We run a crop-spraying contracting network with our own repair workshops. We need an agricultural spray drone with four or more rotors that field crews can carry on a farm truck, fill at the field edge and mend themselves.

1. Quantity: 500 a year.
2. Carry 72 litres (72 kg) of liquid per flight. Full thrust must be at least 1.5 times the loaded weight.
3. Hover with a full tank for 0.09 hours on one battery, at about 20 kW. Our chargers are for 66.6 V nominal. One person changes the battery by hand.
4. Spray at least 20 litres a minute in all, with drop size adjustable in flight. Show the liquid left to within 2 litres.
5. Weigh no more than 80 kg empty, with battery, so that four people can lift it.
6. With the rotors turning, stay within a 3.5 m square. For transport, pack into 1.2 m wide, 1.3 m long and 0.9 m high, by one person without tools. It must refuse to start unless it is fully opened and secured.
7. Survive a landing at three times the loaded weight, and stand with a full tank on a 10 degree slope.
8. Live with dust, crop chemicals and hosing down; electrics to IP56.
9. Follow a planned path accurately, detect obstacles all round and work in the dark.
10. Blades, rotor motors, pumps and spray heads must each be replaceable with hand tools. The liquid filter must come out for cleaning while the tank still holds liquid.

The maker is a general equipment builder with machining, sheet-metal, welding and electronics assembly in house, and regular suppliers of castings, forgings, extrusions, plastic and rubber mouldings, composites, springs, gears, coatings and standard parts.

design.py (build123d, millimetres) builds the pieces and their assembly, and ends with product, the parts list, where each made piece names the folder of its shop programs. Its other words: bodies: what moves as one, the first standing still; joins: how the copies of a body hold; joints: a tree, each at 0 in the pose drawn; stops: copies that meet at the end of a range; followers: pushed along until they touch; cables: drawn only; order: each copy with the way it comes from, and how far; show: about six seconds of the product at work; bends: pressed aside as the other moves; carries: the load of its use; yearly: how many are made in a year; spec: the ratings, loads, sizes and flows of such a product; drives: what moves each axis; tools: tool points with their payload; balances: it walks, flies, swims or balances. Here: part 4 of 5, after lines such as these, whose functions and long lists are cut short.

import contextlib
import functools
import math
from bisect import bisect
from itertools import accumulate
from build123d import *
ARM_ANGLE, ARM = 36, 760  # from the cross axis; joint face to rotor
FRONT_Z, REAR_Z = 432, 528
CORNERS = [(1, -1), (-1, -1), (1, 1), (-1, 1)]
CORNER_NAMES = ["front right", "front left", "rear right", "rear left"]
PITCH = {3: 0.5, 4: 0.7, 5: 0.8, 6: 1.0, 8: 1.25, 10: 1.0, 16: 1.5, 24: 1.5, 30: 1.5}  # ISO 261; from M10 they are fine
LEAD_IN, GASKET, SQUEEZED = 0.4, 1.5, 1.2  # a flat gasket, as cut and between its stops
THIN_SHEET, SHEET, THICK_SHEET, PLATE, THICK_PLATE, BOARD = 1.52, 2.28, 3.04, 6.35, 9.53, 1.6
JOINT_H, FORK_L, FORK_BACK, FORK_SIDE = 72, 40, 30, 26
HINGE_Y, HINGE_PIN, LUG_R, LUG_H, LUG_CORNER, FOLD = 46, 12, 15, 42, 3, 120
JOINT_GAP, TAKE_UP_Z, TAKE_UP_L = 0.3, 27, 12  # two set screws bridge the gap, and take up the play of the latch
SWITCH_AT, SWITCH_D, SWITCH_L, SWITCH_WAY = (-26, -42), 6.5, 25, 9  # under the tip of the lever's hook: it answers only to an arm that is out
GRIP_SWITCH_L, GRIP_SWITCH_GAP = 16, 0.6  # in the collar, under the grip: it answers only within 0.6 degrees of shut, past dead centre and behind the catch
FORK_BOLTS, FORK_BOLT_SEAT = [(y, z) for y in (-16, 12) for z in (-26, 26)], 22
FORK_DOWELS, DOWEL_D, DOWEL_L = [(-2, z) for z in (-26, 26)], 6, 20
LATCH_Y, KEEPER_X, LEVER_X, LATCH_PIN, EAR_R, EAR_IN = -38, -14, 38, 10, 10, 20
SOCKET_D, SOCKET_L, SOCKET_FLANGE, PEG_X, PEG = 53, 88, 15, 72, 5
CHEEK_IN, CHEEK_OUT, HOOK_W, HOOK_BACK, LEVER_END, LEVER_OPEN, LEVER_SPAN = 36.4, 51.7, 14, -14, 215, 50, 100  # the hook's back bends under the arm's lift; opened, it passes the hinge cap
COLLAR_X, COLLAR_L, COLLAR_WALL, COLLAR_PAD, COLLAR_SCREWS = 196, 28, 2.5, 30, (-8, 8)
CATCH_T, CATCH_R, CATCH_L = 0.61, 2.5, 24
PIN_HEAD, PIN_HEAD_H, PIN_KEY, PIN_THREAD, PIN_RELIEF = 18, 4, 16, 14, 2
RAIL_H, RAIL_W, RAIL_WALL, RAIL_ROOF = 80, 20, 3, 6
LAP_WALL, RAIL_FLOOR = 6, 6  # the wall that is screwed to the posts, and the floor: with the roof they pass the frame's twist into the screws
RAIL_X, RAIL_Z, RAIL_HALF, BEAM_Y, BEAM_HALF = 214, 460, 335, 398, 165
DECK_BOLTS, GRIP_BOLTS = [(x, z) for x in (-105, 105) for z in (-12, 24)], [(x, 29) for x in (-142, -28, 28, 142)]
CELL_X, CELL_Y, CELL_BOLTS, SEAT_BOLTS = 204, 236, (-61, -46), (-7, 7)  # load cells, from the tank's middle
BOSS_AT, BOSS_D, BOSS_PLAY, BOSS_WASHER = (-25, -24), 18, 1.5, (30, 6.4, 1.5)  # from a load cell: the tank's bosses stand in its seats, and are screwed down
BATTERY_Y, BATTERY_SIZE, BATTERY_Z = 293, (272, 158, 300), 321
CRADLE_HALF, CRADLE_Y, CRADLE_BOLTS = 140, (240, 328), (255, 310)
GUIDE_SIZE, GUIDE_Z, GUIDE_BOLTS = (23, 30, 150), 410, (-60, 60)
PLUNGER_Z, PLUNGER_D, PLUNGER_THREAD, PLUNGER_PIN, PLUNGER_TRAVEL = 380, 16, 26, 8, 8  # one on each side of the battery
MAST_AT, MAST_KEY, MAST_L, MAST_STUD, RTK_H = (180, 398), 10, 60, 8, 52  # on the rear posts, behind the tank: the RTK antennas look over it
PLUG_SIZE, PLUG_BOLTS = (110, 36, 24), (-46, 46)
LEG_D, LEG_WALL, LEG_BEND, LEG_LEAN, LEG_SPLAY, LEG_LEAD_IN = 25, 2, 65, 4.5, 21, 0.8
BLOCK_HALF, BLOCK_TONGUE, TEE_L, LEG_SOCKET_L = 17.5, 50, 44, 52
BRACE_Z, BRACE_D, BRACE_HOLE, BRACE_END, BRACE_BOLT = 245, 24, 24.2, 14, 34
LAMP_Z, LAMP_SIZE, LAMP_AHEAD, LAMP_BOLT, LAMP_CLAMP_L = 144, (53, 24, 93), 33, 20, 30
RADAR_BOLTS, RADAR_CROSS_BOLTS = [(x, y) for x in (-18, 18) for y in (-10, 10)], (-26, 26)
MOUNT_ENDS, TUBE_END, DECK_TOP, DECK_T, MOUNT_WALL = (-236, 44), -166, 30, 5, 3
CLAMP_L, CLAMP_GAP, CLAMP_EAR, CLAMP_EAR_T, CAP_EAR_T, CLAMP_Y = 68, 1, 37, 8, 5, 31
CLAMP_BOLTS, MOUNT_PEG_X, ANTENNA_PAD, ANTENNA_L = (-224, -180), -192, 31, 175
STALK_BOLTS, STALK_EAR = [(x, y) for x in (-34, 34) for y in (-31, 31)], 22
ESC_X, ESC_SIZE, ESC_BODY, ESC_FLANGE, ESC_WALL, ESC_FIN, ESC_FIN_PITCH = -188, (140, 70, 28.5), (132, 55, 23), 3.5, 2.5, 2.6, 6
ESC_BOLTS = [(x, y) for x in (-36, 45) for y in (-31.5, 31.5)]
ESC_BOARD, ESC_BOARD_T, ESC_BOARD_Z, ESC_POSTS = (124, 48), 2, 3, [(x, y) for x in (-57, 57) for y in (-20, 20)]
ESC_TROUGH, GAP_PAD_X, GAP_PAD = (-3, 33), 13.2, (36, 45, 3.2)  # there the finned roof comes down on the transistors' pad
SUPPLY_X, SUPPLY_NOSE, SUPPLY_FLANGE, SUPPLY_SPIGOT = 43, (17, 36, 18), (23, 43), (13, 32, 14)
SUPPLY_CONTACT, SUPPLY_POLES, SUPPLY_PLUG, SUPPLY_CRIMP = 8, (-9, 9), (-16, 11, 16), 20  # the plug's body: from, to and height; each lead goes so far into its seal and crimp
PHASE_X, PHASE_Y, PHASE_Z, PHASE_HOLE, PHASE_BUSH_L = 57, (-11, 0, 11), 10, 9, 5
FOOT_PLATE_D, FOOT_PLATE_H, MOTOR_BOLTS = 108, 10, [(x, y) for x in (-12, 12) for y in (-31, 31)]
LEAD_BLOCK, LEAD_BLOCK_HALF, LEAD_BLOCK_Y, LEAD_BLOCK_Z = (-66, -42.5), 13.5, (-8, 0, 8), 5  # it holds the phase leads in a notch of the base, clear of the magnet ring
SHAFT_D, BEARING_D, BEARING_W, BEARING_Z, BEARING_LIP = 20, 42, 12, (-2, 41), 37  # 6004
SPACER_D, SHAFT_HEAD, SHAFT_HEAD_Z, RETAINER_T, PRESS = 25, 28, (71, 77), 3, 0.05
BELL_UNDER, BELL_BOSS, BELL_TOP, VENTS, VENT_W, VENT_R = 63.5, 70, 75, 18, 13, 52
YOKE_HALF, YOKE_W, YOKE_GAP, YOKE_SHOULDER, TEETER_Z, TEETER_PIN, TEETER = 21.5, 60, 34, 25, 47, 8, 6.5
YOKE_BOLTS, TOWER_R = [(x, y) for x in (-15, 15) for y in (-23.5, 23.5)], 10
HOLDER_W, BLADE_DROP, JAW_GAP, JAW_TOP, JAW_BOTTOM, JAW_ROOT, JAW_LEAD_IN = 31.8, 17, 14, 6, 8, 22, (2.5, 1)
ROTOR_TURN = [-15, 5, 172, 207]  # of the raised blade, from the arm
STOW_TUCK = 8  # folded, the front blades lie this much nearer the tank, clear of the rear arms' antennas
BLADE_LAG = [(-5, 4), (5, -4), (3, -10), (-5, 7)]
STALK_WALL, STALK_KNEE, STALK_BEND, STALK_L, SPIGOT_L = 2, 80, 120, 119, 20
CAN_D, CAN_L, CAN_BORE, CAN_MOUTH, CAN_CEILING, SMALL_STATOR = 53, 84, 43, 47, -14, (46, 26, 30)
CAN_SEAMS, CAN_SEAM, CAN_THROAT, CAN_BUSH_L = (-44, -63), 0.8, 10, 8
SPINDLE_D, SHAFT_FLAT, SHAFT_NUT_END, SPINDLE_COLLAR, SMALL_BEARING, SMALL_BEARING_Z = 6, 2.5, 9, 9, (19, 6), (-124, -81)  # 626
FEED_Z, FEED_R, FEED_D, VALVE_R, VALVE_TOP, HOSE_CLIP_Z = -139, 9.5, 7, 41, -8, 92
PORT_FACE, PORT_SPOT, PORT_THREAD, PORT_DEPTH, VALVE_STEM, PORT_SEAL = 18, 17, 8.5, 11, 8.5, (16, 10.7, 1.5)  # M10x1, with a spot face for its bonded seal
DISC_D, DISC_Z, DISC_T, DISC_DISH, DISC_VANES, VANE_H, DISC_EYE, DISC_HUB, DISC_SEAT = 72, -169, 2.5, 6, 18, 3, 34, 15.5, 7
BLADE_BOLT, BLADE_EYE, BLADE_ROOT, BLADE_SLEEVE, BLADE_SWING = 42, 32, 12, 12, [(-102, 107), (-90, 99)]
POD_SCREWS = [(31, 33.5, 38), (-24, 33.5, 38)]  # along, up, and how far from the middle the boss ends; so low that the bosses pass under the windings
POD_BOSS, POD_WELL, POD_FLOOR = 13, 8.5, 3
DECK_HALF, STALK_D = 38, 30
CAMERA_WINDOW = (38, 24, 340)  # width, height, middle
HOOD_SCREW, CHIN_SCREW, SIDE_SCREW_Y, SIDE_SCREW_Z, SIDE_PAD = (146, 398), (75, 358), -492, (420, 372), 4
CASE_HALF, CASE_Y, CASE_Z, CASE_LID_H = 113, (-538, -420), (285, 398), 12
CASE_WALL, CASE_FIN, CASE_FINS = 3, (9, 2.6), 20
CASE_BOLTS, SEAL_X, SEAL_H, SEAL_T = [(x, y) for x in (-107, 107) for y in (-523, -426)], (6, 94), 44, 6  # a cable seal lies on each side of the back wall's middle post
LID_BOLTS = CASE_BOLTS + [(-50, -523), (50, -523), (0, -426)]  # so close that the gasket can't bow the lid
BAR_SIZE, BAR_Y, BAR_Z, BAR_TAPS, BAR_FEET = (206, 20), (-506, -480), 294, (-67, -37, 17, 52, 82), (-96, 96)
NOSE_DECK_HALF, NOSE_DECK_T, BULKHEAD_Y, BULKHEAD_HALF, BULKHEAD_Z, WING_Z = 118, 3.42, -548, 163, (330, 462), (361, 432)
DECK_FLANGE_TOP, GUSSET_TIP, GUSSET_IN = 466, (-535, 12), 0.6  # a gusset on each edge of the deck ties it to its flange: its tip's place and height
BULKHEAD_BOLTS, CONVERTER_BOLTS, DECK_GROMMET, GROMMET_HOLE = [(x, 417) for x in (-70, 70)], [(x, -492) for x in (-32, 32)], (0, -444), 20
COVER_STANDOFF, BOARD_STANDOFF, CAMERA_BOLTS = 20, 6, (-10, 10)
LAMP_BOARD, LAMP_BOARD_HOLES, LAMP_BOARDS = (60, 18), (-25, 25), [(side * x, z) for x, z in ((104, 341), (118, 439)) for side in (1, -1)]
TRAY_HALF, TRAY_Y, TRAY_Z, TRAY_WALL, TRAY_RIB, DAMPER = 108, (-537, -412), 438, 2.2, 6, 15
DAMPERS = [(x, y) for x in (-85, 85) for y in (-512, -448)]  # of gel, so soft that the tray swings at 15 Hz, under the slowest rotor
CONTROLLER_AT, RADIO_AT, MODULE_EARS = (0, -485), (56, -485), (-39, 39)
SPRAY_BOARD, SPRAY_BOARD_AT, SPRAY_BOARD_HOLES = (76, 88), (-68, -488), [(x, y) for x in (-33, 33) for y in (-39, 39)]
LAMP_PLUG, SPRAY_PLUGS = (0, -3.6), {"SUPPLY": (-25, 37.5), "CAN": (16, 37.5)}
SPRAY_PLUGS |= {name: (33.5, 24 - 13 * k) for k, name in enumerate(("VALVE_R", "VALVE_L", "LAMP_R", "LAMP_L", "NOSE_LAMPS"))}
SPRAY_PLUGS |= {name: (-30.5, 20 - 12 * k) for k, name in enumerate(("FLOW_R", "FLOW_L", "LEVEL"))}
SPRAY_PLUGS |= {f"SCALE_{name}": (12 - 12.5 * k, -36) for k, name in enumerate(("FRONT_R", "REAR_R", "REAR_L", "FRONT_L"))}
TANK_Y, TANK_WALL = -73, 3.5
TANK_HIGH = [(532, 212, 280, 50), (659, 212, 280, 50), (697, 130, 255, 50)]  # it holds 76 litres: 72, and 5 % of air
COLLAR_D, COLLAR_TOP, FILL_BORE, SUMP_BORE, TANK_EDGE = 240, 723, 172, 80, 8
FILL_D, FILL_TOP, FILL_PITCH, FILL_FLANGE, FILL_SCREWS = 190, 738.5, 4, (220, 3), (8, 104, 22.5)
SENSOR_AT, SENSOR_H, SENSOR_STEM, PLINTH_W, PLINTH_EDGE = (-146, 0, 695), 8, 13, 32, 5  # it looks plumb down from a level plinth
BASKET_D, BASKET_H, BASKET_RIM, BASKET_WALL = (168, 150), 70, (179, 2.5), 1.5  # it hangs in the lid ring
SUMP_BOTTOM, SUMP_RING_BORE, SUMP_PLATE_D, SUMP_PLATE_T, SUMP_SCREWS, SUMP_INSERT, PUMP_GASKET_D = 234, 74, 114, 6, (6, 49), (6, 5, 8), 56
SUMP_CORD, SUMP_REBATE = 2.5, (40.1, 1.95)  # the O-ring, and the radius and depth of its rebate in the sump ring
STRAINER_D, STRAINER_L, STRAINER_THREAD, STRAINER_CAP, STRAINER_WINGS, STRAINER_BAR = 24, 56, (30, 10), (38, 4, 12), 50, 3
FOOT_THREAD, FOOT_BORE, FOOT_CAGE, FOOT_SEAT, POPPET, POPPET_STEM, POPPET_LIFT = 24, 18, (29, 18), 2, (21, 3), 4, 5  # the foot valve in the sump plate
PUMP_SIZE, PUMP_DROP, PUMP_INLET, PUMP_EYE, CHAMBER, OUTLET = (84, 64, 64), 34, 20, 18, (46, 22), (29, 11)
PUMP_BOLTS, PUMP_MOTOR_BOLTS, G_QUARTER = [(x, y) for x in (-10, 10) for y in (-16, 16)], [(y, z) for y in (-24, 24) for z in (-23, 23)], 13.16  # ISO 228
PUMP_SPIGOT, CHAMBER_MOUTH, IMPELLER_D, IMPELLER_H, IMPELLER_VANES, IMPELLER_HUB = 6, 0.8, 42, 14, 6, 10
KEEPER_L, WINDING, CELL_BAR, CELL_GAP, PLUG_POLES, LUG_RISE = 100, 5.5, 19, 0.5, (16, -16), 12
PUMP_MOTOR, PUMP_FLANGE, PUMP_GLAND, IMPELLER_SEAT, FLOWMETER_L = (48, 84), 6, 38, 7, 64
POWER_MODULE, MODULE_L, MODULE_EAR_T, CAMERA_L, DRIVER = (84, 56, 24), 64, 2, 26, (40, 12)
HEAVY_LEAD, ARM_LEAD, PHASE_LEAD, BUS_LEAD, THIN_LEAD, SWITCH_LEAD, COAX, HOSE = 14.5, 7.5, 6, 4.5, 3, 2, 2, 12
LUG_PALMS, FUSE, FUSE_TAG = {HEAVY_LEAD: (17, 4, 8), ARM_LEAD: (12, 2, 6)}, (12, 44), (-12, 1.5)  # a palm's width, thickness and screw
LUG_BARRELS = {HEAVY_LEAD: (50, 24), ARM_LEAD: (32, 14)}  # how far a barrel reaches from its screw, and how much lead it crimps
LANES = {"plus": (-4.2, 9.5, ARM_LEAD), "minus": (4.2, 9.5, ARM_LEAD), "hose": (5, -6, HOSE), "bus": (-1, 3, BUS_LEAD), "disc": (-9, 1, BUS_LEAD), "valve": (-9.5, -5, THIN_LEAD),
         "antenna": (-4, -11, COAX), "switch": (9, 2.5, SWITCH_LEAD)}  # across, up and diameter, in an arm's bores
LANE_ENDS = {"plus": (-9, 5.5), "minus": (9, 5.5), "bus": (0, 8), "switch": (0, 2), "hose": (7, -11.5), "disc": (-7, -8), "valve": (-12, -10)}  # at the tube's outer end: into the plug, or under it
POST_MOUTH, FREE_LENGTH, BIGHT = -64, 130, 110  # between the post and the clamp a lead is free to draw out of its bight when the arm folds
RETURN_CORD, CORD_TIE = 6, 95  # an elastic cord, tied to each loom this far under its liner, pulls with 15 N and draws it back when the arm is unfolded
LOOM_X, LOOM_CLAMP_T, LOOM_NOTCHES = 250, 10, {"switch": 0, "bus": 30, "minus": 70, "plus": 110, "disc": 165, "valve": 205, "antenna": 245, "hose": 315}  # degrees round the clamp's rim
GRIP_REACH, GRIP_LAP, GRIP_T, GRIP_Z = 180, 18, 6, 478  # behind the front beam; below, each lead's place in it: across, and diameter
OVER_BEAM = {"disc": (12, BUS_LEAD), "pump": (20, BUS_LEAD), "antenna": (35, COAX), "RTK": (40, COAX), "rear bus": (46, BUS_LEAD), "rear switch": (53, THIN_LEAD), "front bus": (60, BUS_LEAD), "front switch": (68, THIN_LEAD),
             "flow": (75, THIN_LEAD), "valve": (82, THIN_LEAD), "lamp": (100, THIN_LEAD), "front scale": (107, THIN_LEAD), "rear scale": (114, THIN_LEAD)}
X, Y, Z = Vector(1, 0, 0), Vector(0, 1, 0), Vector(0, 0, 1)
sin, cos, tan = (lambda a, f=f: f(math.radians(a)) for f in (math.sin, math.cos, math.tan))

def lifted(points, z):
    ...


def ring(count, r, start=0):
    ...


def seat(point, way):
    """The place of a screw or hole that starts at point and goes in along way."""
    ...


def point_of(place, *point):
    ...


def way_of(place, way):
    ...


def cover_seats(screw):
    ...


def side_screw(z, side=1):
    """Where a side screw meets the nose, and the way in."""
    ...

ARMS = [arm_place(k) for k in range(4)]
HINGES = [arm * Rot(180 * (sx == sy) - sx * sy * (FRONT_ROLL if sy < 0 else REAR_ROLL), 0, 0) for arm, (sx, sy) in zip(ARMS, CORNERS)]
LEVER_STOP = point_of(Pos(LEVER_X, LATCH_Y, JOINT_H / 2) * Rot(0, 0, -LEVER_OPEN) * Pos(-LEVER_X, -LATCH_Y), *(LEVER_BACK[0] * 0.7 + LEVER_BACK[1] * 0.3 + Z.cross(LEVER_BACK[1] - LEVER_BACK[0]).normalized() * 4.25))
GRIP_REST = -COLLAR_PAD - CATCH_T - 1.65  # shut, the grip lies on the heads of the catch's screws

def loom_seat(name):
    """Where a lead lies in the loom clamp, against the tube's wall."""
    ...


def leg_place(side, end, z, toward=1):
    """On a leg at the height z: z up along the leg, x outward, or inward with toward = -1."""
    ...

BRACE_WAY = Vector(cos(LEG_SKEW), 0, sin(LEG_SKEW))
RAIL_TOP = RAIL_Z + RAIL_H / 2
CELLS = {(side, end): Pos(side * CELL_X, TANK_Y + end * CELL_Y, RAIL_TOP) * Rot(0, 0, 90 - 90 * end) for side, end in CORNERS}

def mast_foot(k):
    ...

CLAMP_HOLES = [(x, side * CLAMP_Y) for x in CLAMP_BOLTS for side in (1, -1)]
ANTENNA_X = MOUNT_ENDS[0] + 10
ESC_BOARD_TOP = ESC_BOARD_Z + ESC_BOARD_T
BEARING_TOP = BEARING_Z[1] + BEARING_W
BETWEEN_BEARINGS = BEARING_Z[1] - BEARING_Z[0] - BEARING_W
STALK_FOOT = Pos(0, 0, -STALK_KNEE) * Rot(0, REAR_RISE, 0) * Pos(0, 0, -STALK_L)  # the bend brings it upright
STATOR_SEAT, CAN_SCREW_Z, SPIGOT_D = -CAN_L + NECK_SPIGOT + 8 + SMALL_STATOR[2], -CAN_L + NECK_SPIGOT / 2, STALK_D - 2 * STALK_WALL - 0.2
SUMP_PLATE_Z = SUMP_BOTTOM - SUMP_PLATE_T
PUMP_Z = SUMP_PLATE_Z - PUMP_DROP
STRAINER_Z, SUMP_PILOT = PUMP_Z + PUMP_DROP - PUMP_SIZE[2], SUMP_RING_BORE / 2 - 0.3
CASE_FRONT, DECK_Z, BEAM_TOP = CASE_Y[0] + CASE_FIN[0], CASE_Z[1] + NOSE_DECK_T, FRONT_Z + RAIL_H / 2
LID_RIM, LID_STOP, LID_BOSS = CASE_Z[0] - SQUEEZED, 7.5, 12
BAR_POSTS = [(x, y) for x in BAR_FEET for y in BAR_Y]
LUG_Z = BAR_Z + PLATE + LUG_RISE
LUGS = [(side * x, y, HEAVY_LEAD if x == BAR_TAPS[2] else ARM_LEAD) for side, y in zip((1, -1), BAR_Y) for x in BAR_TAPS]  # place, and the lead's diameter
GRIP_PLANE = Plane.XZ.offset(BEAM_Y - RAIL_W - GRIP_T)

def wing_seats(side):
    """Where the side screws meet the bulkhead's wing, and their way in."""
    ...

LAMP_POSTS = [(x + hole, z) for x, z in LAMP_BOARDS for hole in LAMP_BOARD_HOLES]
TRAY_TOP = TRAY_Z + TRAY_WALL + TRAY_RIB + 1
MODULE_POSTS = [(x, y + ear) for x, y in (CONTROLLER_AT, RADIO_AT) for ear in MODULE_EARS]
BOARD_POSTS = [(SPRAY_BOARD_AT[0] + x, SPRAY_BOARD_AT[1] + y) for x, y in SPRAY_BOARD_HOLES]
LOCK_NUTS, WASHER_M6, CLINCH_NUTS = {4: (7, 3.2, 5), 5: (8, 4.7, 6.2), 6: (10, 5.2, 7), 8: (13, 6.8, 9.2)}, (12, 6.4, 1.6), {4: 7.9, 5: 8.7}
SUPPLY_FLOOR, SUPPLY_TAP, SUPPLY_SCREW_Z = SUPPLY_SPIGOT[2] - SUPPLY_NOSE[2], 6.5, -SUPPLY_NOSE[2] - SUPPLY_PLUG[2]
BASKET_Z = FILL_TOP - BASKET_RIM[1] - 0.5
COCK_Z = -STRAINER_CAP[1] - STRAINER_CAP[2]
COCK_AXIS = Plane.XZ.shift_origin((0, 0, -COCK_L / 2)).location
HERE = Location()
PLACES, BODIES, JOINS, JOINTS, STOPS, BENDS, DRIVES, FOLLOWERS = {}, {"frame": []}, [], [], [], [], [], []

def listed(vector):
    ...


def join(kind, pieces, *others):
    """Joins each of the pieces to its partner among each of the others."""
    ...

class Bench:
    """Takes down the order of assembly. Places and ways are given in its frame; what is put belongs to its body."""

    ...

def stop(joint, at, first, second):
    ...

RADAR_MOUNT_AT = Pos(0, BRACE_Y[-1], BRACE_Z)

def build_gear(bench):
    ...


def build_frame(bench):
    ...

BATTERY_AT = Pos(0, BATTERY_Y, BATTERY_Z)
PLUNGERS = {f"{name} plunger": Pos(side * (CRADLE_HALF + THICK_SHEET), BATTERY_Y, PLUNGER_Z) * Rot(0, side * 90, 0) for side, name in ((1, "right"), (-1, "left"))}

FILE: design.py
def build_battery_bay(bench):
    with bench.aside("battery bay", Z, 260) as bay:
        cradle = bay.put("Cradle")
        for side in (1, -1):
            bay.put("Guide", Pos(side * (CRADLE_HALF - GUIDE_SIZE[0] / 2), BATTERY_Y, GUIDE_Z), come=X * -side)
            bay.screw("Cap screw M5x16", [(side * (CRADLE_HALF + THICK_SHEET), BATTERY_Y, GUIDE_Z + z) for z in GUIDE_BOLTS], X * -side)
        bay.put("Blade socket", BATTERY_AT)
        bay.at(BATTERY_AT).screw("Cap screw M5x12", [(x, 0, -THICK_SHEET) for x in PLUG_BOLTS], Z)
        plungers = {name: bay.at(place).unit("Plunger body", "Plunger pin", name) for name, place in PLUNGERS.items()}
    bench.screw("Cap screw M5x10", [(side * CELL_X, y, RAIL_TOP + THICK_SHEET) for side in (1, -1) for y in CRADLE_BOLTS], -Z)
    return cradle, plungers


def build_battery(bench, cradle, plungers):
    slide = bench.at(BATTERY_AT, "battery")
    battery = slide.put("Battery", travel=320)
    bench.steps[-1]["aside"] = {pin[0]: listed(way_of(PLUNGERS[name], Z) * PLUNGER_TRAVEL) for name, (_, pin) in plungers.items()}
    for name, (body, pin) in plungers.items():
        bench.at(PLUNGERS[name], name).joint(name, "frame", "slide", range=[0, PLUNGER_TRAVEL], holds_by=pin + body)
    slide.joint("battery", "frame", "slide", range=[0, 170], after=dict.fromkeys(plungers, PLUNGER_TRAVEL), comes_out=True, holds_by=battery + pin)
    stop("battery", 0, battery, cradle)


def pod_place(k):
    return ARMS[k] * Pos(ARM, 0, 0)


ESC_AT, MOTOR_AT = Pos(ESC_X, 0, DECK_TOP + THIN_SHEET), Pos(0, 0, DECK_TOP)


def build_motor(bench, k):
    """The bench's frame is the motor's."""
    name, arm = CORNER_NAMES[k], bench.body
    rotor = bench.at(Rot(0, 0, ROTOR_TURN[k]), f"{name} rotor")
    base = bench.put("Motor base")
    for z in BEARING_Z[::-1]:
        outer, inner = bench.at(Pos(0, 0, z)).unit("Main bearing outer ring", "Main bearing inner ring", rotor.body, -Z, z + 20)
        join("glue", outer, base)
        if z == BEARING_Z[1]:
            bench.put("Outer spacer", Pos(0, 0, z - BETWEEN_BEARINGS), come=-Z, travel=50)
            rotor.put("Inner spacer", Pos(0, 0, z - BETWEEN_BEARINGS), come=-Z, travel=50)
    stator = bench.put("Stator", travel=50)
    join("glue", stator, base)
    with rotor.aside(f"{name} bell", Z, 70) as group:
        bell = group.put("Bell")
        join("press", group.put("Shaft", travel=85), bell)
        magnets = group.put("Magnet ring", come=-Z, travel=70)
        join("glue", magnets, bell)
        group.put("Bell spacer", Pos(0, 0, BEARING_TOP), come=-Z, travel=70)
    rotor.put("Retainer", Pos(0, 0, BEARING_Z[0] - RETAINER_T), come=-Z)
    rotor.screw("Cap screw M8x20", [(0, 0, BEARING_Z[0] - RETAINER_T)], Z)
    rotor.joint(rotor.body, arm, axis=Z * SPIN[k])
    DRIVES.append({"joint": rotor.body, "by": stator + magnets, "rated": 26.7, "peak": 45, "speed": 14400})


def build_controller(bench):
    case = bench.put("Controller case")
    join("glue", bench.insert("Lead bush", [(ESC_BODY[0] / 2 - ESC_WALL - 0.5, y, PHASE_Z) for y in PHASE_Y], -X), case)
    with bench.aside(f"{bench.body}'s board", -Z) as group:
        board = group.put("Controller board", Pos(0, 0, ESC_BOARD_Z))
        join("solder", group.put("Phase socket", Pos(PHASE_X, 0, ESC_BOARD_TOP)) + group.put("Supply socket", Pos(SUPPLY_X, 0, 0), come=-Z), board)
        for z, way in ((ESC_BOARD_TOP, Z), (ESC_BOARD_Z, -Z)):
            join("glue", group.insert("Gap pad", [(GAP_PAD_X, 0, z)], -way), board)
    bench.screw("Button screw M3x8", lifted(ESC_POSTS, ESC_BOARD_Z), Z)
    bench.put("Lead seal", Pos(SUPPLY_X, 0, SQUEEZED - GASKET), come=-Z)
    join("glue", bench.put("Controller plate", Pos(0, 0, -THIN_SHEET), come=-Z), case)  # silicone sealant


def build_atomizer(bench, k):
    """The bench's frame is the pod's."""
    name, arm = CORNER_NAMES[k].split()[1], bench.body
    with bench.aside(f"{name} atomizer", -Z) as group:
        plate = group.put("Stalk plate", Pos(0, 0, CLAMP_GAP - PLATE))
        stalk = group.put("Stalk", come=-Z)
        join("weld", stalk, plate)
        foot = group.at(STALK_FOOT)
        join("clamp", foot.put("Hose clip", Pos(0, 0, HOSE_CLIP_Z), come=-Z, travel=HOSE_CLIP_Z + 10), stalk)
        can = foot.put("Can", come=-Z)
        for side in (1, -1):
            foot.screw("Button screw M4x8", [(0, side * STALK_D / 2, SPIGOT_L / 2)], Y * -side)
        join("glue", foot.put("Can bush", Pos(0, 0, -CAN_BUSH_L), come=-Z, travel=80), can)  # what runs down the stalk stays above it, and drains past the spigot
        join("glue", foot.put("Disc driver", Pos(0, 0, CAN_CEILING - DRIVER[1]), come=-Z, travel=80), can)
        stator = foot.put("Disc stator", Pos(0, 0, STATOR_SEAT - SMALL_STATOR[2]), come=-Z, travel=50)
        join("glue", stator, can)
        with foot.aside(f"{name} spindle in its neck", -Z, 50) as lower:
            neck = lower.put("Neck")
            with lower.at(body=f"{name} disc").aside(f"{name} spindle", Z, 110) as turning:
                spindle = turning.put("Spindle")
                for z, come in zip(SMALL_BEARING_Z, (-Z, Z)):
                    outer, inner = turning.at(Pos(0, 0, z), arm).unit("Disc bearing outer ring", "Disc bearing inner ring", turning.body, come, 60)
                    join("glue", outer, neck)
                    join("press", inner, spindle)
                rotor = turning.put("Disc rotor", Pos(0, 0, STATOR_SEAT - SMALL_STATOR[2]))
                join("glue", rotor, spindle)
        join("glue", neck, can)  # silicone sealant
        for side in (1, -1):
            foot.screw("Button screw M3x8", [(0, side * CAN_D / 2, CAN_SCREW_Z)], Y * -side)
        disc = foot.at(Pos(0, 0, DISC_Z), turning.body)
        disc.put("Disc spacer", Pos(0, 0, DISC_HUB), come=-Z, travel=55)
        disc.put("Disc", come=-Z)
        disc.insert("Lock nut M6", [(0, 0, 0)], Z)
        foot.insert("Port seal", [(PORT_FACE, 0, FEED_Z)], -X)
        foot.put("Valve", come=X, travel=15)
    bench.screw("Cap screw M5x12", lifted(STALK_BOLTS, CLAMP_GAP - PLATE), Z)
    disc.joint(disc.body, arm)
    DRIVES.append({"joint": disc.body, "by": stator + rotor, "rated": 0.25, "peak": 0.6, "speed": 90000})  # 12 L a minute at 7,500 rpm take 0.2 N m


def build_pod(bench, k, tube):
    name = CORNER_NAMES[k]
    with bench.aside(f"{name} drive") as drive:
        mount = drive.put("Mount")
        with drive.at(MOTOR_AT).aside(f"{name} motor") as motor:
            build_motor(motor, k)
        drive.screw("Cap screw M6x16", lifted(MOTOR_BOLTS, DECK_TOP - DECK_T), Z)
        with drive.at(ESC_AT).aside(f"{name} controller") as controller:
            build_controller(controller)
        drive.at(ESC_AT).screw("Cap screw M4x10", lifted(ESC_BOLTS, ESC_FLANGE), -Z)
    cap = bench.put("Mount cap", come=-Z)
    bench.screw("Cap screw M5x16", lifted(CLAMP_HOLES, -CLAMP_GAP - CAP_EAR_T), Z)
    bench.screw("Button screw M5x12", [(MOUNT_PEG_X, 0, -ANTENNA_PAD)], Z)
    join("clamp", mount + cap, tube)
    supply = bench.at(ESC_AT * Pos(SUPPLY_X, 0, 0))
    supply.put("Supply plug", come=-Z)
    supply.screw("Cap screw M4x35", [(0, 0, SUPPLY_SCREW_Z)], Z)
    if CORNERS[k][1] > 0:
        bench.insert("Antenna", [(ANTENNA_X, 0, -ANTENNA_PAD)], Z)
        build_atomizer(bench, k)
    for side, piece in ((1, "Guard"), (-1, "Guard mirrored")):
        bench.put(piece, come=Y * side, travel=90)
        bench.screw("Cap screw M4x10", [(x, side * (y + POD_FLOOR), z) for x, z, y in POD_SCREWS], Y * -side)


def build_arm(bench, k):
    name = CORNER_NAMES[k]
    hinge = bench.at(HINGES[k])
    dowels = hinge.put("Dowel", *(Pos(-FORK_L - DOWEL_L / 2, y, z) * Rot(0, 90, 0) for y, z in FORK_DOWELS), come=X, travel=DOWEL_L)
    join("press", dowels, [f"Post {name}-1"])
    with hinge.aside(f"{name} fork", X) as group:
        fork = group.put("Fork")
        keeper = group.put("Keeper", Pos(KEEPER_X, LATCH_Y, -KEEPER_L / 2), travel=KEEPER_L)
        join("glue", keeper, fork)
        join("glue", group.put("Arm switch", Pos(*SWITCH_AT, JOINT_H / 2 - 0.2 - SWITCH_L), travel=SWITCH_L + 2), fork)
    hinge.screw("Cap screw M8x35", [(-FORK_BOLT_SEAT, y, z) for y, z in FORK_BOLTS], -X)
    with hinge.at(body=f"{name} arm").aside(f"{name} arm", X) as arm:
        socket = arm.put("Socket")
        for side in (1, -1):
            join("press", arm.insert("Hinge bush", [(0, HINGE_Y, side * LUG_H / 2)], Z * -side), socket)
        take_up = arm.insert("Take-up screw", [(0, LATCH_Y, side * TAKE_UP_Z) for side in (1, -1)], X)
        tube = arm.put("Rear arm tube" if k > 1 else "Front arm tube", come=X, travel=SOCKET_L)
        join("glue", tube, socket)
        for side in (1, -1):
            arm.screw("Button screw M5x6", [(PEG_X, 0, side * SOCKET_D / 2)], Z * -side)
        loom = Plane((LOOM_X + LOOM_CLAMP_T * (SPIN[k] < 0), 0, 0), x_dir=Y * SPIN[k], z_dir=X * SPIN[k]).location
        join("press", arm.at(HINGES[k].inverse() * ARMS[k]).put("Loom clamp", loom, come=X, travel=ARM + TUBE_END - LOOM_X + 5), tube)
        collar = arm.at(Pos(COLLAR_X, 0, 0))
        pad = collar.put("Collar", come=X, travel=ARM + TUBE_END - COLLAR_X + COLLAR_L)
        join("glue", pad, tube)
        catch = collar.put("Catch", come=-Y)
        lever_rest, _ = (collar.screw(piece, [(x, -COLLAR_PAD - CATCH_T, 0)], Y) for piece, x in zip(("Button screw M3x6", "Button screw M3x10"), COLLAR_SCREWS))
        join("glue", collar.insert("Grip switch", [(0, GRIP_REST + GRIP_SWITCH_GAP + GRIP_SWITCH_L, 0)], Y, GRIP_SWITCH_L + 30), pad)
        build_pod(arm.at(HINGES[k].inverse() * pod_place(k)), k, tube)
    pin = hinge.at(Pos(0, HINGE_Y, 0) * Rot(90 + 90 * CORNERS[k][0], 0, 0) * Pos(0, 0, JOINT_H / 2))  # the cap is below on front arms, above on rear ones
    pin.put("Hinge pin", travel=JOINT_H + PIN_THREAD + 2)
    pin.insert("Retainer", [(0, 0, -JOINT_H)], Z)
    pin.insert("Lock nut M8", [(0, 0, -JOINT_H - RETAINER_T)], Z)
    pin.put("Hinge cap")
    pin.screw("Cap screw M4x10", [(0, 0, PIN_HEAD_H + POD_FLOOR)], -Z)
    lever = hinge.at(body=f"{name} lever").put("Lever", come=Vector(cos(30), -sin(30), 0), travel=150)
    hinge.steps[-1]["turn"] = {"at": hinge.point(LEVER_X, LATCH_Y, 0), "axis": hinge.way(-Z), "angle": 30}
    pivot, way = hinge.at(Pos(LEVER_X, LATCH_Y, 0), f"{name} lever"), Z * -CORNERS[k][0]
    pivot.insert("Lever screw", [way * (LEVER_SPAN / 2)], way, LEVER_SPAN + 15)
    pivot.insert("Lock nut M8", [way * (LEVER_SPAN / 2)], -way)
    lever_stop = hinge.at(body=arm.body).screw("Cap screw M5x8", [LEVER_STOP], -Z)
    latch, fold = f"{name} latch", f"{name} fold"
    first = {f"{CORNER_NAMES[k - 2]} latch": LEVER_OPEN, f"{CORNER_NAMES[k - 2]} fold": FOLD, **stowed(k - 2)} if k > 1 else {}  # the front arms fold first
    hinge.at(Pos(0, HINGE_Y, 0), arm.body).joint(fold, "frame", range=[0, FOLD], after={latch: LEVER_OPEN, **stowed(k), **first}, holds_by=lever + keeper)
    pivot.joint(latch, arm.body, axis=-Z, range=[0, LEVER_OPEN], holds_by=catch + lever)
    for joint, at, *pair in ((fold, 0, take_up, fork), (fold, FOLD, socket, fork), (latch, 0, lever, lever_rest), (latch, LEVER_OPEN, lever, lever_stop)):
        stop(joint, at, *pair)
    BENDS.append(catch + lever)


SPIN = [sx * sy for sx, sy in CORNERS]  # 1: anticlockwise, seen from above


def levelled(k):
    name = CORNER_NAMES[k]
    return {f"{name} teeter": TEETER, **{f"{name} blade {j + 1}": -lag for j, lag in enumerate(BLADE_LAG[k])}}


def stowed(k):
    """The hub stands across the arm, and both blades lie back along it."""
    name = CORNER_NAMES[k]
    return {**levelled(k), f"{name} rotor": (SPIN[k] * (90 - ROTOR_TURN[k]) + STOW_TUCK * (k < 2)) % 360, **{f"{name} blade {j + 1}": turn - lag for j, (turn, lag) in enumerate(zip((90, -90), BLADE_LAG[k]))}}


def build_hub(bench, k):
    name = CORNER_NAMES[k]
    hub = bench.at(pod_place(k) * MOTOR_AT * Pos(0, 0, BELL_TOP) * Rot(0, 0, ROTOR_TURN[k]), f"{name} rotor")
    yoke = hub.put("Yoke")
    hub.screw("Cap screw M5x35", lifted(YOKE_BOLTS, YOKE_SHOULDER), -Z)
    with hub.at(Pos(0, 0, TEETER_Z) * Rot(0, -TEETER, 0), f"{name} teeter").aside(f"{name} blades", Z, 60) as teeter:
        holder = teeter.put("Blade holder")
        for side in (1, -1):
            join("press", teeter.insert("Teeter bush", [(0, side * HOLDER_W / 2, 0)], Y * -side), holder)
        for j, lag in enumerate(BLADE_LAG[k]):
            jaw = teeter.at(Rot(0, 0, 180 * j) * Pos(BLADE_BOLT, 0, -BLADE_DROP))
            with jaw.aside(f"{name} blade {j + 1}", X) as group:
                pivot = group.at(Rot(0, 0, lag), f"{name} blade {j + 1}")
                blade = pivot.put("Blade" if SPIN[k] > 0 else "Blade mirrored")
                group.put("Blade sleeve", Pos(0, 0, -JAW_GAP / 2))
                washers = [group.insert("Blade washer", [(0, 0, side * BLADE_ROOT / 2)], Z * -side) for side in (1, -1)]
            jaw.screw("Cap screw M8x35", [(0, 0, JAW_GAP / 2 + JAW_TOP)], -Z)  # it closes the jaws on the washers, as far as the sleeve lets it
            jaw.insert("Jam nut M8", [(0, 0, -JAW_GAP / 2 - JAW_BOTTOM)], Z, 9)
            pivot.joint(pivot.body, teeter.body, range=sorted(SPIN[k] * end - lag for end in BLADE_SWING[j]), holds_by=washers[0] + blade)
    hub.insert("Teeter screw", [(0, YOKE_W / 2, TEETER_Z)], Y, YOKE_W + 13)
    hub.insert("Washer M6", [(0, YOKE_W / 2, TEETER_Z)], -Y)
    hub.insert("Lock nut M6", [(0, YOKE_W / 2 + WASHER_M6[2], TEETER_Z)], -Y)
    teeter.joint(teeter.body, hub.body, axis=Y, range=[0, 2 * TEETER], holds_by="load")
    for at in (0, 2 * TEETER):
        stop(teeter.body, at, holder, yoke)


FRONT = Plane.XZ.offset(-BULKHEAD_Y + SHEET).location  # the bulkhead's front face: x across, y up
POWER_MODULE_AT, FUSE_AT = Pos(0, CONVERTER_BOLTS[0][1], CASE_Z[1]), Pos(*LUGS[0][:2], BAR_Z + PLATE + LUG_PALMS[ARM_LEAD][1])


def build_power_case(bench):
    deck = bench.put("Deck")
    edge = NOSE_DECK_HALF - GUSSET_IN
    join("weld", bench.put("Gusset", *(Plane.YZ.offset(x).location for x in (edge - NOSE_DECK_T, -edge))), deck)
    for piece, points, way in (("Clinch nut M5", [(x, -BEAM_Y - NOSE_DECK_T, FRONT_Z + z) for x, z in DECK_BOLTS], Y), ("Clinch nut M4", [(x, BULKHEAD_Y + NOSE_DECK_T, z) for x, z in BULKHEAD_BOLTS], -Y), ("Clinch nut M4", lifted(DAMPERS, CASE_Z[1]), Z)):
        join("press", bench.insert(piece, points, way, 5), deck)
    join("snap", bench.put("Grommet", Pos(*DECK_GROMMET, DECK_Z), travel=10), deck)
    bench.put("Power module", POWER_MODULE_AT, come=-Z)
    bench.screw("Cap screw M4x10", lifted(CONVERTER_BOLTS, DECK_Z), -Z)
    case = bench.put("Power case", come=-Z)
    bench.screw("Cap screw M4x10", lifted(CASE_BOLTS, DECK_Z), -Z)
    join("glue", case, deck)  # silicone sealant, which also shuts the grommet
    seals = [Plane((0, CASE_Y[1] + (side * SEAL_T - CASE_WALL) / 2, CASE_Z[0]), x_dir=X * side, z_dir=Y * -side).location for side in (1, -1)]
    join("glue", bench.put("Cable seal", *seals, come=-Z, travel=50), case)
    with bench.aside("busbars", -Z, 80) as lid:
        lid.put("Case lid")
        gasket = lid.put("Case gasket", Pos(0, 0, LID_RIM))
        join("glue", lid.put("Lower cable seal", *seals), gasket)
        lid.put("Busbar", *(Pos(0, y, BAR_Z) * Rot(0, 0, turn) for y, turn in zip(BAR_Y, (0, 180))))
        lid.screw("Tapping screw 4.2x16", lifted(BAR_POSTS, BAR_Z + PLATE), -Z)
        for piece, lead in (("Battery lug", HEAVY_LEAD), ("Arm lug", ARM_LEAD)):
            lid.put(piece, *(Pos(x, y, BAR_Z + PLATE) for x, y, d in LUGS if d == lead))
        lid.put("Tap fuse", FUSE_AT)
        lid.at(FUSE_AT).screw("Cap screw M6x10", [(0, 0, FUSE_TAG[1])], -Z)
        for piece, lead in (("Cap screw M8x10", HEAVY_LEAD), ("Cap screw M6x8", ARM_LEAD)):
            lid.screw(piece, [(x, y, BAR_Z + PLATE + LUG_PALMS[lead][1]) for x, y, d in LUGS[1:] if d == lead], -Z)
    bench.screw("Cap screw M4x12", lifted(LID_BOLTS, LID_RIM - POD_FLOOR), Z)


def build_nose(bench):
    with bench.aside("power case", -Y) as group:
        build_power_case(group)
    bench.screw("Cap screw M5x12", [(x, LAP_WALL - BEAM_Y, FRONT_Z + z) for x, z in DECK_BOLTS], -Y, RAIL_W)
    bench.insert("Buffer", lifted(DAMPERS, DECK_Z), -Z)
    bench.put("Tray")
    bench.screw("Cap screw M4x6", lifted(DAMPERS, DECK_Z + DAMPER + POD_FLOOR), -Z)
    for piece, at in (("Flight controller", CONTROLLER_AT), ("Radio", RADIO_AT), ("Spray board", SPRAY_BOARD_AT)):
        bench.put(piece, Pos(*at, TRAY_TOP))
    bench.screw("Tapping screw 2.9x9.5", lifted(MODULE_POSTS, TRAY_TOP + MODULE_EAR_T) + lifted(BOARD_POSTS, TRAY_TOP + BOARD), -Z)
    with bench.aside("bulkhead", -Y) as group:
        bulkhead, front = group.put("Bulkhead"), group.at(FRONT)
        for piece, points in (("Standoff M4x20", [(side * x, z) for x, z in (HOOD_SCREW, CHIN_SCREW) for side in (1, -1)]), ("Standoff M3x6", LAMP_POSTS)):
            join("press", front.put(piece, *(Pos(x, z, -SHEET) for x, z in points), come=-Z, travel=25), bulkhead)
        for side in (1, -1):
            points, way = wing_seats(side)
            join("press", group.insert("Clinch nut M4", [p + way * SHEET for p in points], -way, 5), bulkhead)
            join("glue", group.insert("Side pad", points, way), bulkhead)
        front.put("Lamp board", *(Pos(x, z, BOARD_STANDOFF - SHEET) for x, z in LAMP_BOARDS))
        front.screw("Button screw M3x6", lifted(LAMP_POSTS, BOARD_STANDOFF - SHEET + BOARD), -Z)
        front.put("Camera", Pos(0, CAMERA_WINDOW[2], 0))
        front.screw("Button screw M4x8", [(x, CAMERA_WINDOW[2], -SHEET) for x in CAMERA_BOLTS], Z)
    bench.at(FRONT).screw("Cap screw M4x10", lifted(BULKHEAD_BOLTS, 0), -Z)
    wall = bench.at(GRIP_PLANE.location)
    wall.put("Cord grip", come=Y)
    wall.screw("Button screw M5x12", [(x, FRONT_Z + z, 0) for x, z in GRIP_BOLTS], Z)
    for piece, lens, screw, side_z in (("Chin", "low lens", CHIN_SCREW, SIDE_SCREW_Z[1]), ("Hood", "eye lens", HOOD_SCREW, SIDE_SCREW_Z[0])):
        with bench.aside(piece.lower(), -Y, 260) as group:
            cover = group.put(piece)
            for side in ("Right", "Left"):
                join("glue", group.put(f"{side} {lens}", come=Y, travel=260), cover)
        bench.screw("Cap screw M4x10", [p - Y * POD_FLOOR for p in cover_seats(screw)], Y)
        for point, way in (side_screw(side_z, side) for side in (1, -1)):
            bench.screw("Button screw M4x12", [point], way)


TANK_AT, IN_SUMP = Pos(0, TANK_Y, 0), [0, TANK_Y + 25, SUMP_BOTTOM + 10]
PUMPS = {side: Plane((side * PUMP_SIZE[0] / 2, 0, PUMP_Z), x_dir=Y * side, z_dir=X * side).location for side in (1, -1)}
OUTLETS = {side: seat((side * OUTLET[0], PUMP_SIZE[1] / 2, PUMP_Z + OUTLET[1]), -Y) for side in (1, -1)}


def through_filler(bench, piece, point, way):
    """A nut that is brought in through the filler; the bench's frame is the tank's."""
    start = Vector(point) - way * 15
    bench.bring_in(piece, point, way, [-way * 15, Vector(-start.X, -start.Y, 0), Z * (FILL_TOP + 20 - start.Z)])


def build_strainer(bench, valve, seat_, poppet):
    with bench.aside("strainer", -Z, STRAINER_L + 5) as group:
        strainer = group.put("Strainer")
        cock = group.at(Pos(0, 0, COCK_Z))
        lever = cock.at(COCK_AXIS, "drain cock")
        body, plug = cock.copies("Drain cock", [HERE]), lever.copies("Drain cock plug", [HERE])
        cock.step(body + plug, -Z, 15)
    bench.joint("strainer", "frame", "screw", -Z, pitch=PITCH[STRAINER_THREAD[0]], range=[0, 360 * STRAINER_THREAD[1] / PITCH[STRAINER_THREAD[0]]], comes_out=True)
    lever.joint("drain cock", "strainer", axis=-Z, range=[0, 90], holds_by=plug + body)
    valve.joint("foot valve", "frame", "slide", -Z, range=[0, POPPET_LIFT])
    stop("foot valve", POPPET_LIFT, poppet, seat_)
    FOLLOWERS.append({"joint": "foot valve", "between": poppet + strainer, "toward": 1})

def build_tank(bench):
    bosses = [(side * (CELL_X + BOSS_AT[0]), end * (CELL_Y + BOSS_AT[1])) for side, end in CORNERS]
    under_seats = TANK_HIGH[0][0] - THICK_PLATE
    with bench.at(TANK_AT).aside("tank", Z, 420) as group:
        tank = group.put("Tank")
        group.put("Level sensor", Pos(*SENSOR_AT))
        through_filler(group, "Lock nut M8", Vector(SENSOR_AT) - Z * TANK_WALL, Z)
        sump_ring = group.put("Sump ring", Pos(0, 0, SUMP_BOTTOM), come=-Z)
        join("weld", sump_ring + group.put("Tank boss", *(Pos(x, y, under_seats) for x, y in bosses), come=-Z), tank)
        join("press", group.insert("Insert M5", lifted(ring(*SUMP_SCREWS), SUMP_BOTTOM), Z), sump_ring)
        lid_ring = group.put("Lid ring")
        group.screw("Button screw M4x12", lifted(ring(*FILL_SCREWS), COLLAR_TOP + FILL_FLANGE[1]), -Z)
        for point in lifted(ring(*FILL_SCREWS), COLLAR_TOP - TANK_WALL):
            through_filler(group, "Lock nut M4", point, Z)
        with group.aside("sump", -Z, 50) as sump:
            sump.put("Pump body", Pos(0, 0, PUMP_Z))
            sump.put("Pump gasket", Pos(0, 0, SUMP_PLATE_Z - SQUEEZED))
            sump.put("Sump plate", Pos(0, 0, SUMP_PLATE_Z))
            top = sump.at(Pos(0, 0, SUMP_PLATE_Z + SUMP_PLATE_T))
            top.screw("Cap screw M4x16", lifted(PUMP_BOLTS, 0), -Z)
            foot_valve, poppet = top.unit("Foot valve", "Foot valve poppet", "poppet")
            top.put("Sump O-ring", Pos(0, 0, SUMP_REBATE[1] / 2), travel=50)
        group.screw("Cap screw M5x16", lifted(ring(*SUMP_SCREWS), SUMP_PLATE_Z), Z, 70)
        build_strainer(group.at(Pos(0, 0, STRAINER_Z), "strainer"), top.at(body="poppet"), foot_valve, poppet)
        for side, name in ((1, "right"), (-1, "left")):
            with group.at(PUMPS[side]).aside(f"{name} pump") as pump:
                motor, shaft = pump.unit("Pump motor", "Pump shaft", f"{name} impeller")
                pump.put("Pump O-ring", Pos(0, 0, -PUMP_SPIGOT / 2), come=-Z)
                impeller = pump.at(Pos(0, 0, -IMPELLER_SEAT) * Rot(180, 0, 0), f"{name} impeller")
                impeller.put("Impeller")
                impeller.insert("Washer M6", [(0, 0, IMPELLER_HUB)], -Z)
                impeller.insert("Lock nut M6", [(0, 0, IMPELLER_HUB + WASHER_M6[2])], -Z)
            group.at(PUMPS[side]).screw("Cap screw M4x16", lifted(PUMP_MOTOR_BOLTS, PUMP_FLANGE), -Z)
            group.at(OUTLETS[side]).put("Flowmeter")
            impeller.joint(impeller.body, "frame", axis=Z * side)
            DRIVES.append({"joint": impeller.body, "by": motor + shaft, "rated": 0.2, "peak": 0.5, "speed": 54000})
    for (side, end), (x, y) in zip(CORNERS, bosses):  # in over the rail, and along the tank
        for piece, z in (("Tank washer", under_seats), ("Cap screw M6x10", under_seats - BOSS_WASHER[2])):
            bench.at(TANK_AT).bring_in(piece, (x, y, z), Z, [-Z * 12, Vector(-4 * side, -80 * end, 0), X * (120 * side)])
    join("rests", bench.at(TANK_AT).put("Filler basket", Pos(0, 0, BASKET_Z), travel=BASKET_H + 10), lid_ring)
    lid = bench.at(TANK_AT, "lid")
    lid.put("Lid")
    lid.joint("lid", "frame", "screw", pitch=FILL_PITCH, range=[0, 1080], comes_out=True)


def build():
    bench = Bench(HERE, "frame", [])
    build_gear(bench)
    build_frame(bench)
    bay = build_battery_bay(bench)
    for k in range(4):
        build_arm(bench, k)
    build_nose(bench)
    build_tank(bench)
    for piece, rise in (("Mast", 0), ("RTK antenna", MAST_L)):
        bench.insert(piece, [mast_foot(k) + Z * rise for k in (2, 3)], -Z)
    for k in range(4):
        build_hub(bench, k)
    build_battery(bench, *bay)
    return bench.steps


BLACK_LEAD, RED_LEAD, HOSE_FINISH = "black rubber", "red rubber", "white plastic"
BEHIND_BEAM, ALONG_TANK = RAIL_W + 22 - BEAM_Y, 510
SLACK = [(-50, 0), (-50, 32), (-130, 32), (-130, 64), (-40, 64), (110, 0)]  # a fold behind the rail, along and down; it pays out to a rear arm's hinge


def on(place, *points, body="frame"):
    return [(body, point_of(place, *p)) for p in points]


def cable(d, *corners, finish=BLACK_LEAD):
    """Straight runs between the corners, and bends of a little over three diameters."""
    bodies, points = zip(*(c if len([*c]) == 2 else ("frame", Vector(*c)) for c in corners))
    ways = [(b - a).normalized() for a, b in zip(points, points[1:])]
    backs = [0, *(3.3 * d * tan(a.get_angle(b) / 2) for a, b in zip(ways, ways[1:])), 0]
    fits = [min(1, ((b - a).length - 0.5) / max(backs[k] + backs[k + 1], 0.01)) for k, (a, b) in enumerate(zip(points, points[1:]))]
    through = [(bodies[0], points[0], ways[0])]
    for k in range(1, len(ways)):
        back = backs[k] * min(fits[k - 1:k + 1])
        through += [(bodies[k], points[k] - ways[k - 1] * back, ways[k - 1])] * (back > 1) + [(bodies[k], points[k] + ways[k] * back, ways[k])]
    return {"d": d, "finish": finish, "through": [[body, listed(p), listed(way)] for body, p, way in through + [(bodies[-1], points[-1], ways[-1])]]}


def over_beam(start, way, side=1):
    """From a plug in the nose through the cord grip, to the room behind the front beam."""
    return [start, (start.X, start.Y, 484), (side * way[0], -BEAM_Y - 8, GRIP_Z), (side * way[0], BEHIND_BEAM, GRIP_Z)]


def lug_floor(lead):
    reach, crimp = LUG_BARRELS[lead]
    return reach - crimp + 1


def spray_plug(name):
    return point_of(Pos(*SPRAY_BOARD_AT, TRAY_TOP + BOARD), *SPRAY_PLUGS[name], 2)


def module_plug(at, x, y, height):
    return Vector(at[0] + x, at[1] + y, TRAY_TOP + height)


def from_power_module(n, z):
    """The n-th lead, through the deck's grommet and up behind the tray to the height z."""
    (dx, dy), (x, y), row = ring(6, 5)[n], DECK_GROMMET, 8 * (2.5 - (0, 1, 4, 5, 3, 2)[n])
    return [(x + dx, CONVERTER_BOLTS[0][1] + POWER_MODULE[1] / 2, CASE_Z[1] - 19 - dy * 0.6), (x + dx, y + dy, CASE_Z[1] - 19 - dy * 0.6), (x + dx, y + dy, 417 - dy * 0.6), (row, TRAY_Y[1] + 6, 423), (row, TRAY_Y[1] + 6, z)]


def feed(n, way, side):
    """From the power module through the cord grip."""
    return [*from_power_module(n, GRIP_Z), (side * way[0], BEHIND_BEAM, GRIP_Z)]


def arm_cables(k):
    (sx, sy), arm, pod, rear = CORNERS[k], f"{CORNER_NAMES[k]} arm", pod_place(k), CORNERS[k][1] > 0
    hand, side, end = sx * sy, "R" if sx > 0 else "L", "rear" if rear else "front"
    at = lambda name, x, y, z: (x, y * (1 if name in ("plus", "minus") else hand), z)
    lane = lambda name, x: at(name, x, *LANES[name][:2])
    before = lambda name, back: point_of(ARMS[k], *lane(name, POST_MOUTH - back))
    in_pod = lambda *points: on(pod, *((x, hand * y, z) for x, y, z in points), body=arm)
    clamped = lambda name: [at(name, x, *loom_seat(name)) for x in (LOOM_X - 10, LOOM_X + LOOM_CLAMP_T + 10)]
    beyond = lambda name, to: [*clamped(name), lane(name, LOOM_X + 100), *([lane(name, ARM + TUBE_END - 90), *(at(name, ARM + x, *LANE_ENDS[name]) for x in (TUBE_END - 25, to))] if name in LANE_ENDS else [lane(name, ARM + to)])]
    along = lambda name, to=TUBE_END: [*on(ARMS[k], lane(name, POST_MOUTH)), *on(ARMS[k], lane(name, FREE_LENGTH), lane(name, COLLAR_X + 5), *beyond(name, to), body=arm)]
    corridor = lambda x, z, slack=SLACK: [(sx * (x - 14), -346, z), (sx * x, -300, z), *((sx * x, y, z - drop) for y, drop in slack), (sx * x, 290, z + 4)] * rear
    out, supply = [], ESC_X + SUPPLY_X + SUPPLY_PLUG[0]
    for pole, y, finish in zip(("plus", "minus"), BAR_Y, (RED_LEAD, BLACK_LEAD)):
        lug = sorted(sx * a for a, b, d in LUGS if b == y and d == ARM_LEAD and sx * a > 0)[not rear]
        riser, outer = before(pole, 48 if rear else 26), lug > (45 if rear else 75)
        low = 9 * outer
        to_rear = [(sx * lug, -368 - low, 304 - low), (sx * 172, -368 - low, 304 - low), (sx * 166, -290, 313 - low), (sx * 166, 200, 345 - low), (sx * 166, 292, 345 - low), (sx * 166, 292, 274), (riser.X, riser.Y, 274)]
        to_front = [(sx * lug, -341, LUG_Z), (sx * lug, -341, 255 + low), (sx * 138, -343, 255 + low), (riser.X, riser.Y, 335)]  # each ends in the bight that hangs under its post
        out.append(cable(ARM_LEAD, (sx * lug, y + lug_floor(ARM_LEAD), LUG_Z), (sx * lug, CASE_Y[1] + 12, LUG_Z), *(to_rear if rear else to_front), riser, *along(pole, supply + SUPPLY_CRIMP - 1), finish=finish))
    brace_bolt = point_of(leg_place(sx, 1, BRACE_Z, -1), *(BRACE_WAY * BRACE_BOLT)) + Vector(0, cos(LEG_SPLAY), sin(LEG_SPLAY)) * (BLOCK_HALF + 5)
    anchor = brace_bolt if rear else point_of(RADAR_MOUNT_AT, sx * RADAR_CROSS_BOLTS[1], -21, 0)
    out.append(cable(RETURN_CORD, anchor, anchor + Vector(sx * 10 * rear, sy * 12, 6), riser - Z * CORD_TIE + X * (sx * sy * ARM_LEAD)))
    grip = on(HINGES[k], *((COLLAR_X, GRIP_REST + GRIP_SWITCH_GAP + GRIP_SWITCH_L + y, 0) for y in (0, 8)), body=arm)
    out.append(cable(SWITCH_LEAD, *grip, *on(ARMS[k], *beyond("switch", supply), body=arm)))
    for y, block_y in zip(PHASE_Y, LEAD_BLOCK_Y):
        start = on(pod * ESC_AT, (PHASE_X - 3.5, y, PHASE_Z), (ESC_SIZE[0] / 2 + 8, y, PHASE_Z), body=arm)
        out.append(cable(PHASE_LEAD, *start, *on(pod * MOTOR_AT, *((LEAD_BLOCK[0] + x, block_y, LEAD_BLOCK_Z) for x in (-10, 13.5)), body=arm)))
    plug = lambda y: module_plug(CONTROLLER_AT, sx * (20 - 8 * rear), y, 20)
    out.append(cable(BUS_LEAD, *over_beam(plug(22), OVER_BEAM[f"{end} bus"], sx), *(corridor(163, ALONG_TANK) or [(sx * 84, -354, 370), (sx * 128, -354, 370)]), before("bus", 30 if rear else 52), *along("bus", supply)))
    switch = on(HINGES[k], (POST_MOUTH - 26, -12, 0), (SWITCH_AT[0], -12, 0), (*SWITCH_AT, 0), (*SWITCH_AT, JOINT_H / 2 - 0.2 - SWITCH_L))
    out.append(cable(THIN_LEAD, *over_beam(plug(10), OVER_BEAM[f"{end} switch"], sx), *corridor(164, ALONG_TANK + 5, ()), *switch))
    if not rear:
        return out
    foot = lambda *points: on(pod * STALK_FOOT, *((x, hand * y, z) for x, y, z in points), body=arm)
    out += [cable(COAX, *foot((x, y, CAN_CEILING - DRIVER[1]), (x, y, STATOR_SEAT))) for x, y in ring(3, 17)]
    riser = before("hose", 41)
    out.append(cable(HOSE, *on(TANK_AT * OUTLETS[sx], (0, 0, FLOWMETER_L - 14), (0, 0, FLOWMETER_L + 50)), (sx * 178, 60, 240), (sx * 178, 60, 295 + BIGHT), (sx * 178, 145, 295 + BIGHT), (sx * 178, 145, 295),
                     (riser.X, riser.Y, 325), riser, *along("hose"), *in_pod((-110, 8, -16), (-40, 24, -20), (36, 23, -20), (38, 2, -72)), *foot((VALVE_R, 0, HOSE_CLIP_Z + 12), (VALVE_R, 0, VALVE_TOP - 12)), finish=HOSE_FINISH))
    out.append(cable(BUS_LEAD, *feed(1 if sx > 0 else 2, OVER_BEAM["disc"], sx), *corridor(168, ALONG_TANK), before("disc", 28), *along("disc"),
                     *in_pod((-125, -7, -8), (-70, 0, 9), (0, 0, 9), (0, 0, -STALK_KNEE)), *foot((0, 0, CAN_CEILING))))
    out.append(cable(THIN_LEAD, *over_beam(spray_plug(f"VALVE_{side}"), OVER_BEAM["valve"], sx), *corridor(172, ALONG_TANK), before("valve", 24), *along("valve"),
                     *in_pod((-110, -14, -10), (-40, -22, -14), (30, -22, -14), (30, -12, -50)), *foot((VALVE_R - 6, -12, HOSE_CLIP_Z), (VALVE_R, -12, VALVE_TOP - 14), (VALVE_R, -10.5, -46))))
    out.append(cable(COAX, *over_beam(module_plug(RADIO_AT, 10 * sx, 20, 16), OVER_BEAM["antenna"], sx), *corridor(159, ALONG_TANK), before("antenna", 36), *along("antenna", ANTENNA_X - 60),
                     *in_pod((ANTENNA_X, 0, LANES["antenna"][1]), (ANTENNA_X, 0, 7 - ANTENNA_PAD))))
    return out


def side_cables(sx):
    side, y = "R" if sx > 0 else "L", BAR_Y[sx < 0]
    x, pole, front, finish = sx * BAR_TAPS[2], sx * PLUG_POLES[0], Pos(0, BULKHEAD_Y - SHEET, 0), RED_LEAD if sx > 0 else BLACK_LEAD
    half = (HEAVY_LEAD + 1) / 2 * sx  # the battery's leads lie side by side, so that their fields cancel
    tap = point_of(FUSE_AT, 0, FUSE_TAG[0], FUSE[1]) if sx > 0 else Vector(-BAR_TAPS[0], y, BAR_Z + PLATE + 8)
    out = [cable(HEAVY_LEAD, (x, y + lug_floor(HEAVY_LEAD), LUG_Z), (x, -381, LUG_Z), (half, -262 - half / 2, 243), (100 + half, -150 - half / 2, 242), (100 + half, 120 + half / 2, 246), (pole, 200 + half / 2, 262), (pole, BATTERY_Y, 266),
                 (pole, BATTERY_Y, BATTERY_Z - 10), finish=finish),
           cable(BUS_LEAD, tap, (tap.X, tap.Y, 364), (sx * -POWER_MODULE[0] / 2, CONVERTER_BOLTS[0][1], CASE_Z[1] - POWER_MODULE[2] + 5), finish=finish)]
    gland = on(TANK_AT * PUMPS[sx], (0, -54, PUMP_GLAND), (0, -14 - PUMP_MOTOR[0] / 2, PUMP_GLAND))
    under_tank = lambda x: [(sx * (x - 60), BEHIND_BEAM, 400), (sx * (x - 68), -342, 300), (sx * (x - 56), -305, 262), (sx * x, -250, 254)]
    out.append(cable(BUS_LEAD, *feed(0 if sx > 0 else 3, OVER_BEAM["pump"], sx), *under_tank(92), (sx * 80, TANK_Y - 60, gland[0][1].Z), *gland))
    out.append(cable(THIN_LEAD, *over_beam(spray_plug(f"FLOW_{side}"), OVER_BEAM["flow"], sx), *under_tank(99), (sx * 95, -150, 240), (sx * 75, -12, 226), *on(TANK_AT, (sx * 62, 62, PUMP_Z + OUTLET[1]), (sx * (OUTLET[0] + 14), 62, PUMP_Z + OUTLET[1]))))
    out.append(cable(THIN_LEAD, *over_beam(spray_plug(f"LAMP_{side}"), OVER_BEAM["lamp"], sx), (sx * 128, -352, 400), *on(leg_place(sx, -1, LAMP_Z, sx), (0, -22, 175), (0, -28, 75), (0, -LAMP_AHEAD, LAMP_SIZE[2] / 2))))
    for end, name in ((-1, "FRONT"), (1, "REAR")):
        root = point_of(CELLS[sx, end], 0, sum(CELL_BOLTS) / 2, 10) - X * (10 * sx)
        out.append(cable(THIN_LEAD, *over_beam(spray_plug(f"SCALE_{name}_{side}"), OVER_BEAM[f"{name.lower()} scale"], sx), (sx * 160, -340, 506), (sx * 183, -300, 504 + 3 * end), (sx * 183, root.Y, 507), root))
    for n, (x, z) in enumerate(b for b in LAMP_BOARDS if b[0] * sx > 0):
        window, plug, z = sx * (6 + 6 * n), spray_plug("NOSE_LAMPS"), z + LAMP_PLUG[1]
        out.append(cable(THIN_LEAD, *on(front, (x, -7, z), (x, -20, z), (sx * (98 - 30 * n), -14, 385 + 60 * n), (window, -14, 425 + 25 * n), *[(window, -14, 450)] * (not n), (window, 14, 450)), (window, -527, 478), (plug.X, plug.Y, 478), plug))
    antenna = mast_foot(2 + (sx < 0)) + Z * (MAST_L + 5)
    out.append(cable(COAX, *over_beam(module_plug(RADIO_AT, 18 * sx, 8, 16), OVER_BEAM["RTK"], sx), (sx * 141, -346, ALONG_TANK + 9), (sx * 161, -300, ALONG_TANK + 9), (sx * 161, 230, ALONG_TANK + 9),
                     (antenna.X, 320, ALONG_TANK + 60), (antenna.X, antenna.Y - 22, ALONG_TANK + 70), antenna - Y * 22, antenna - Y * 11))
    return out
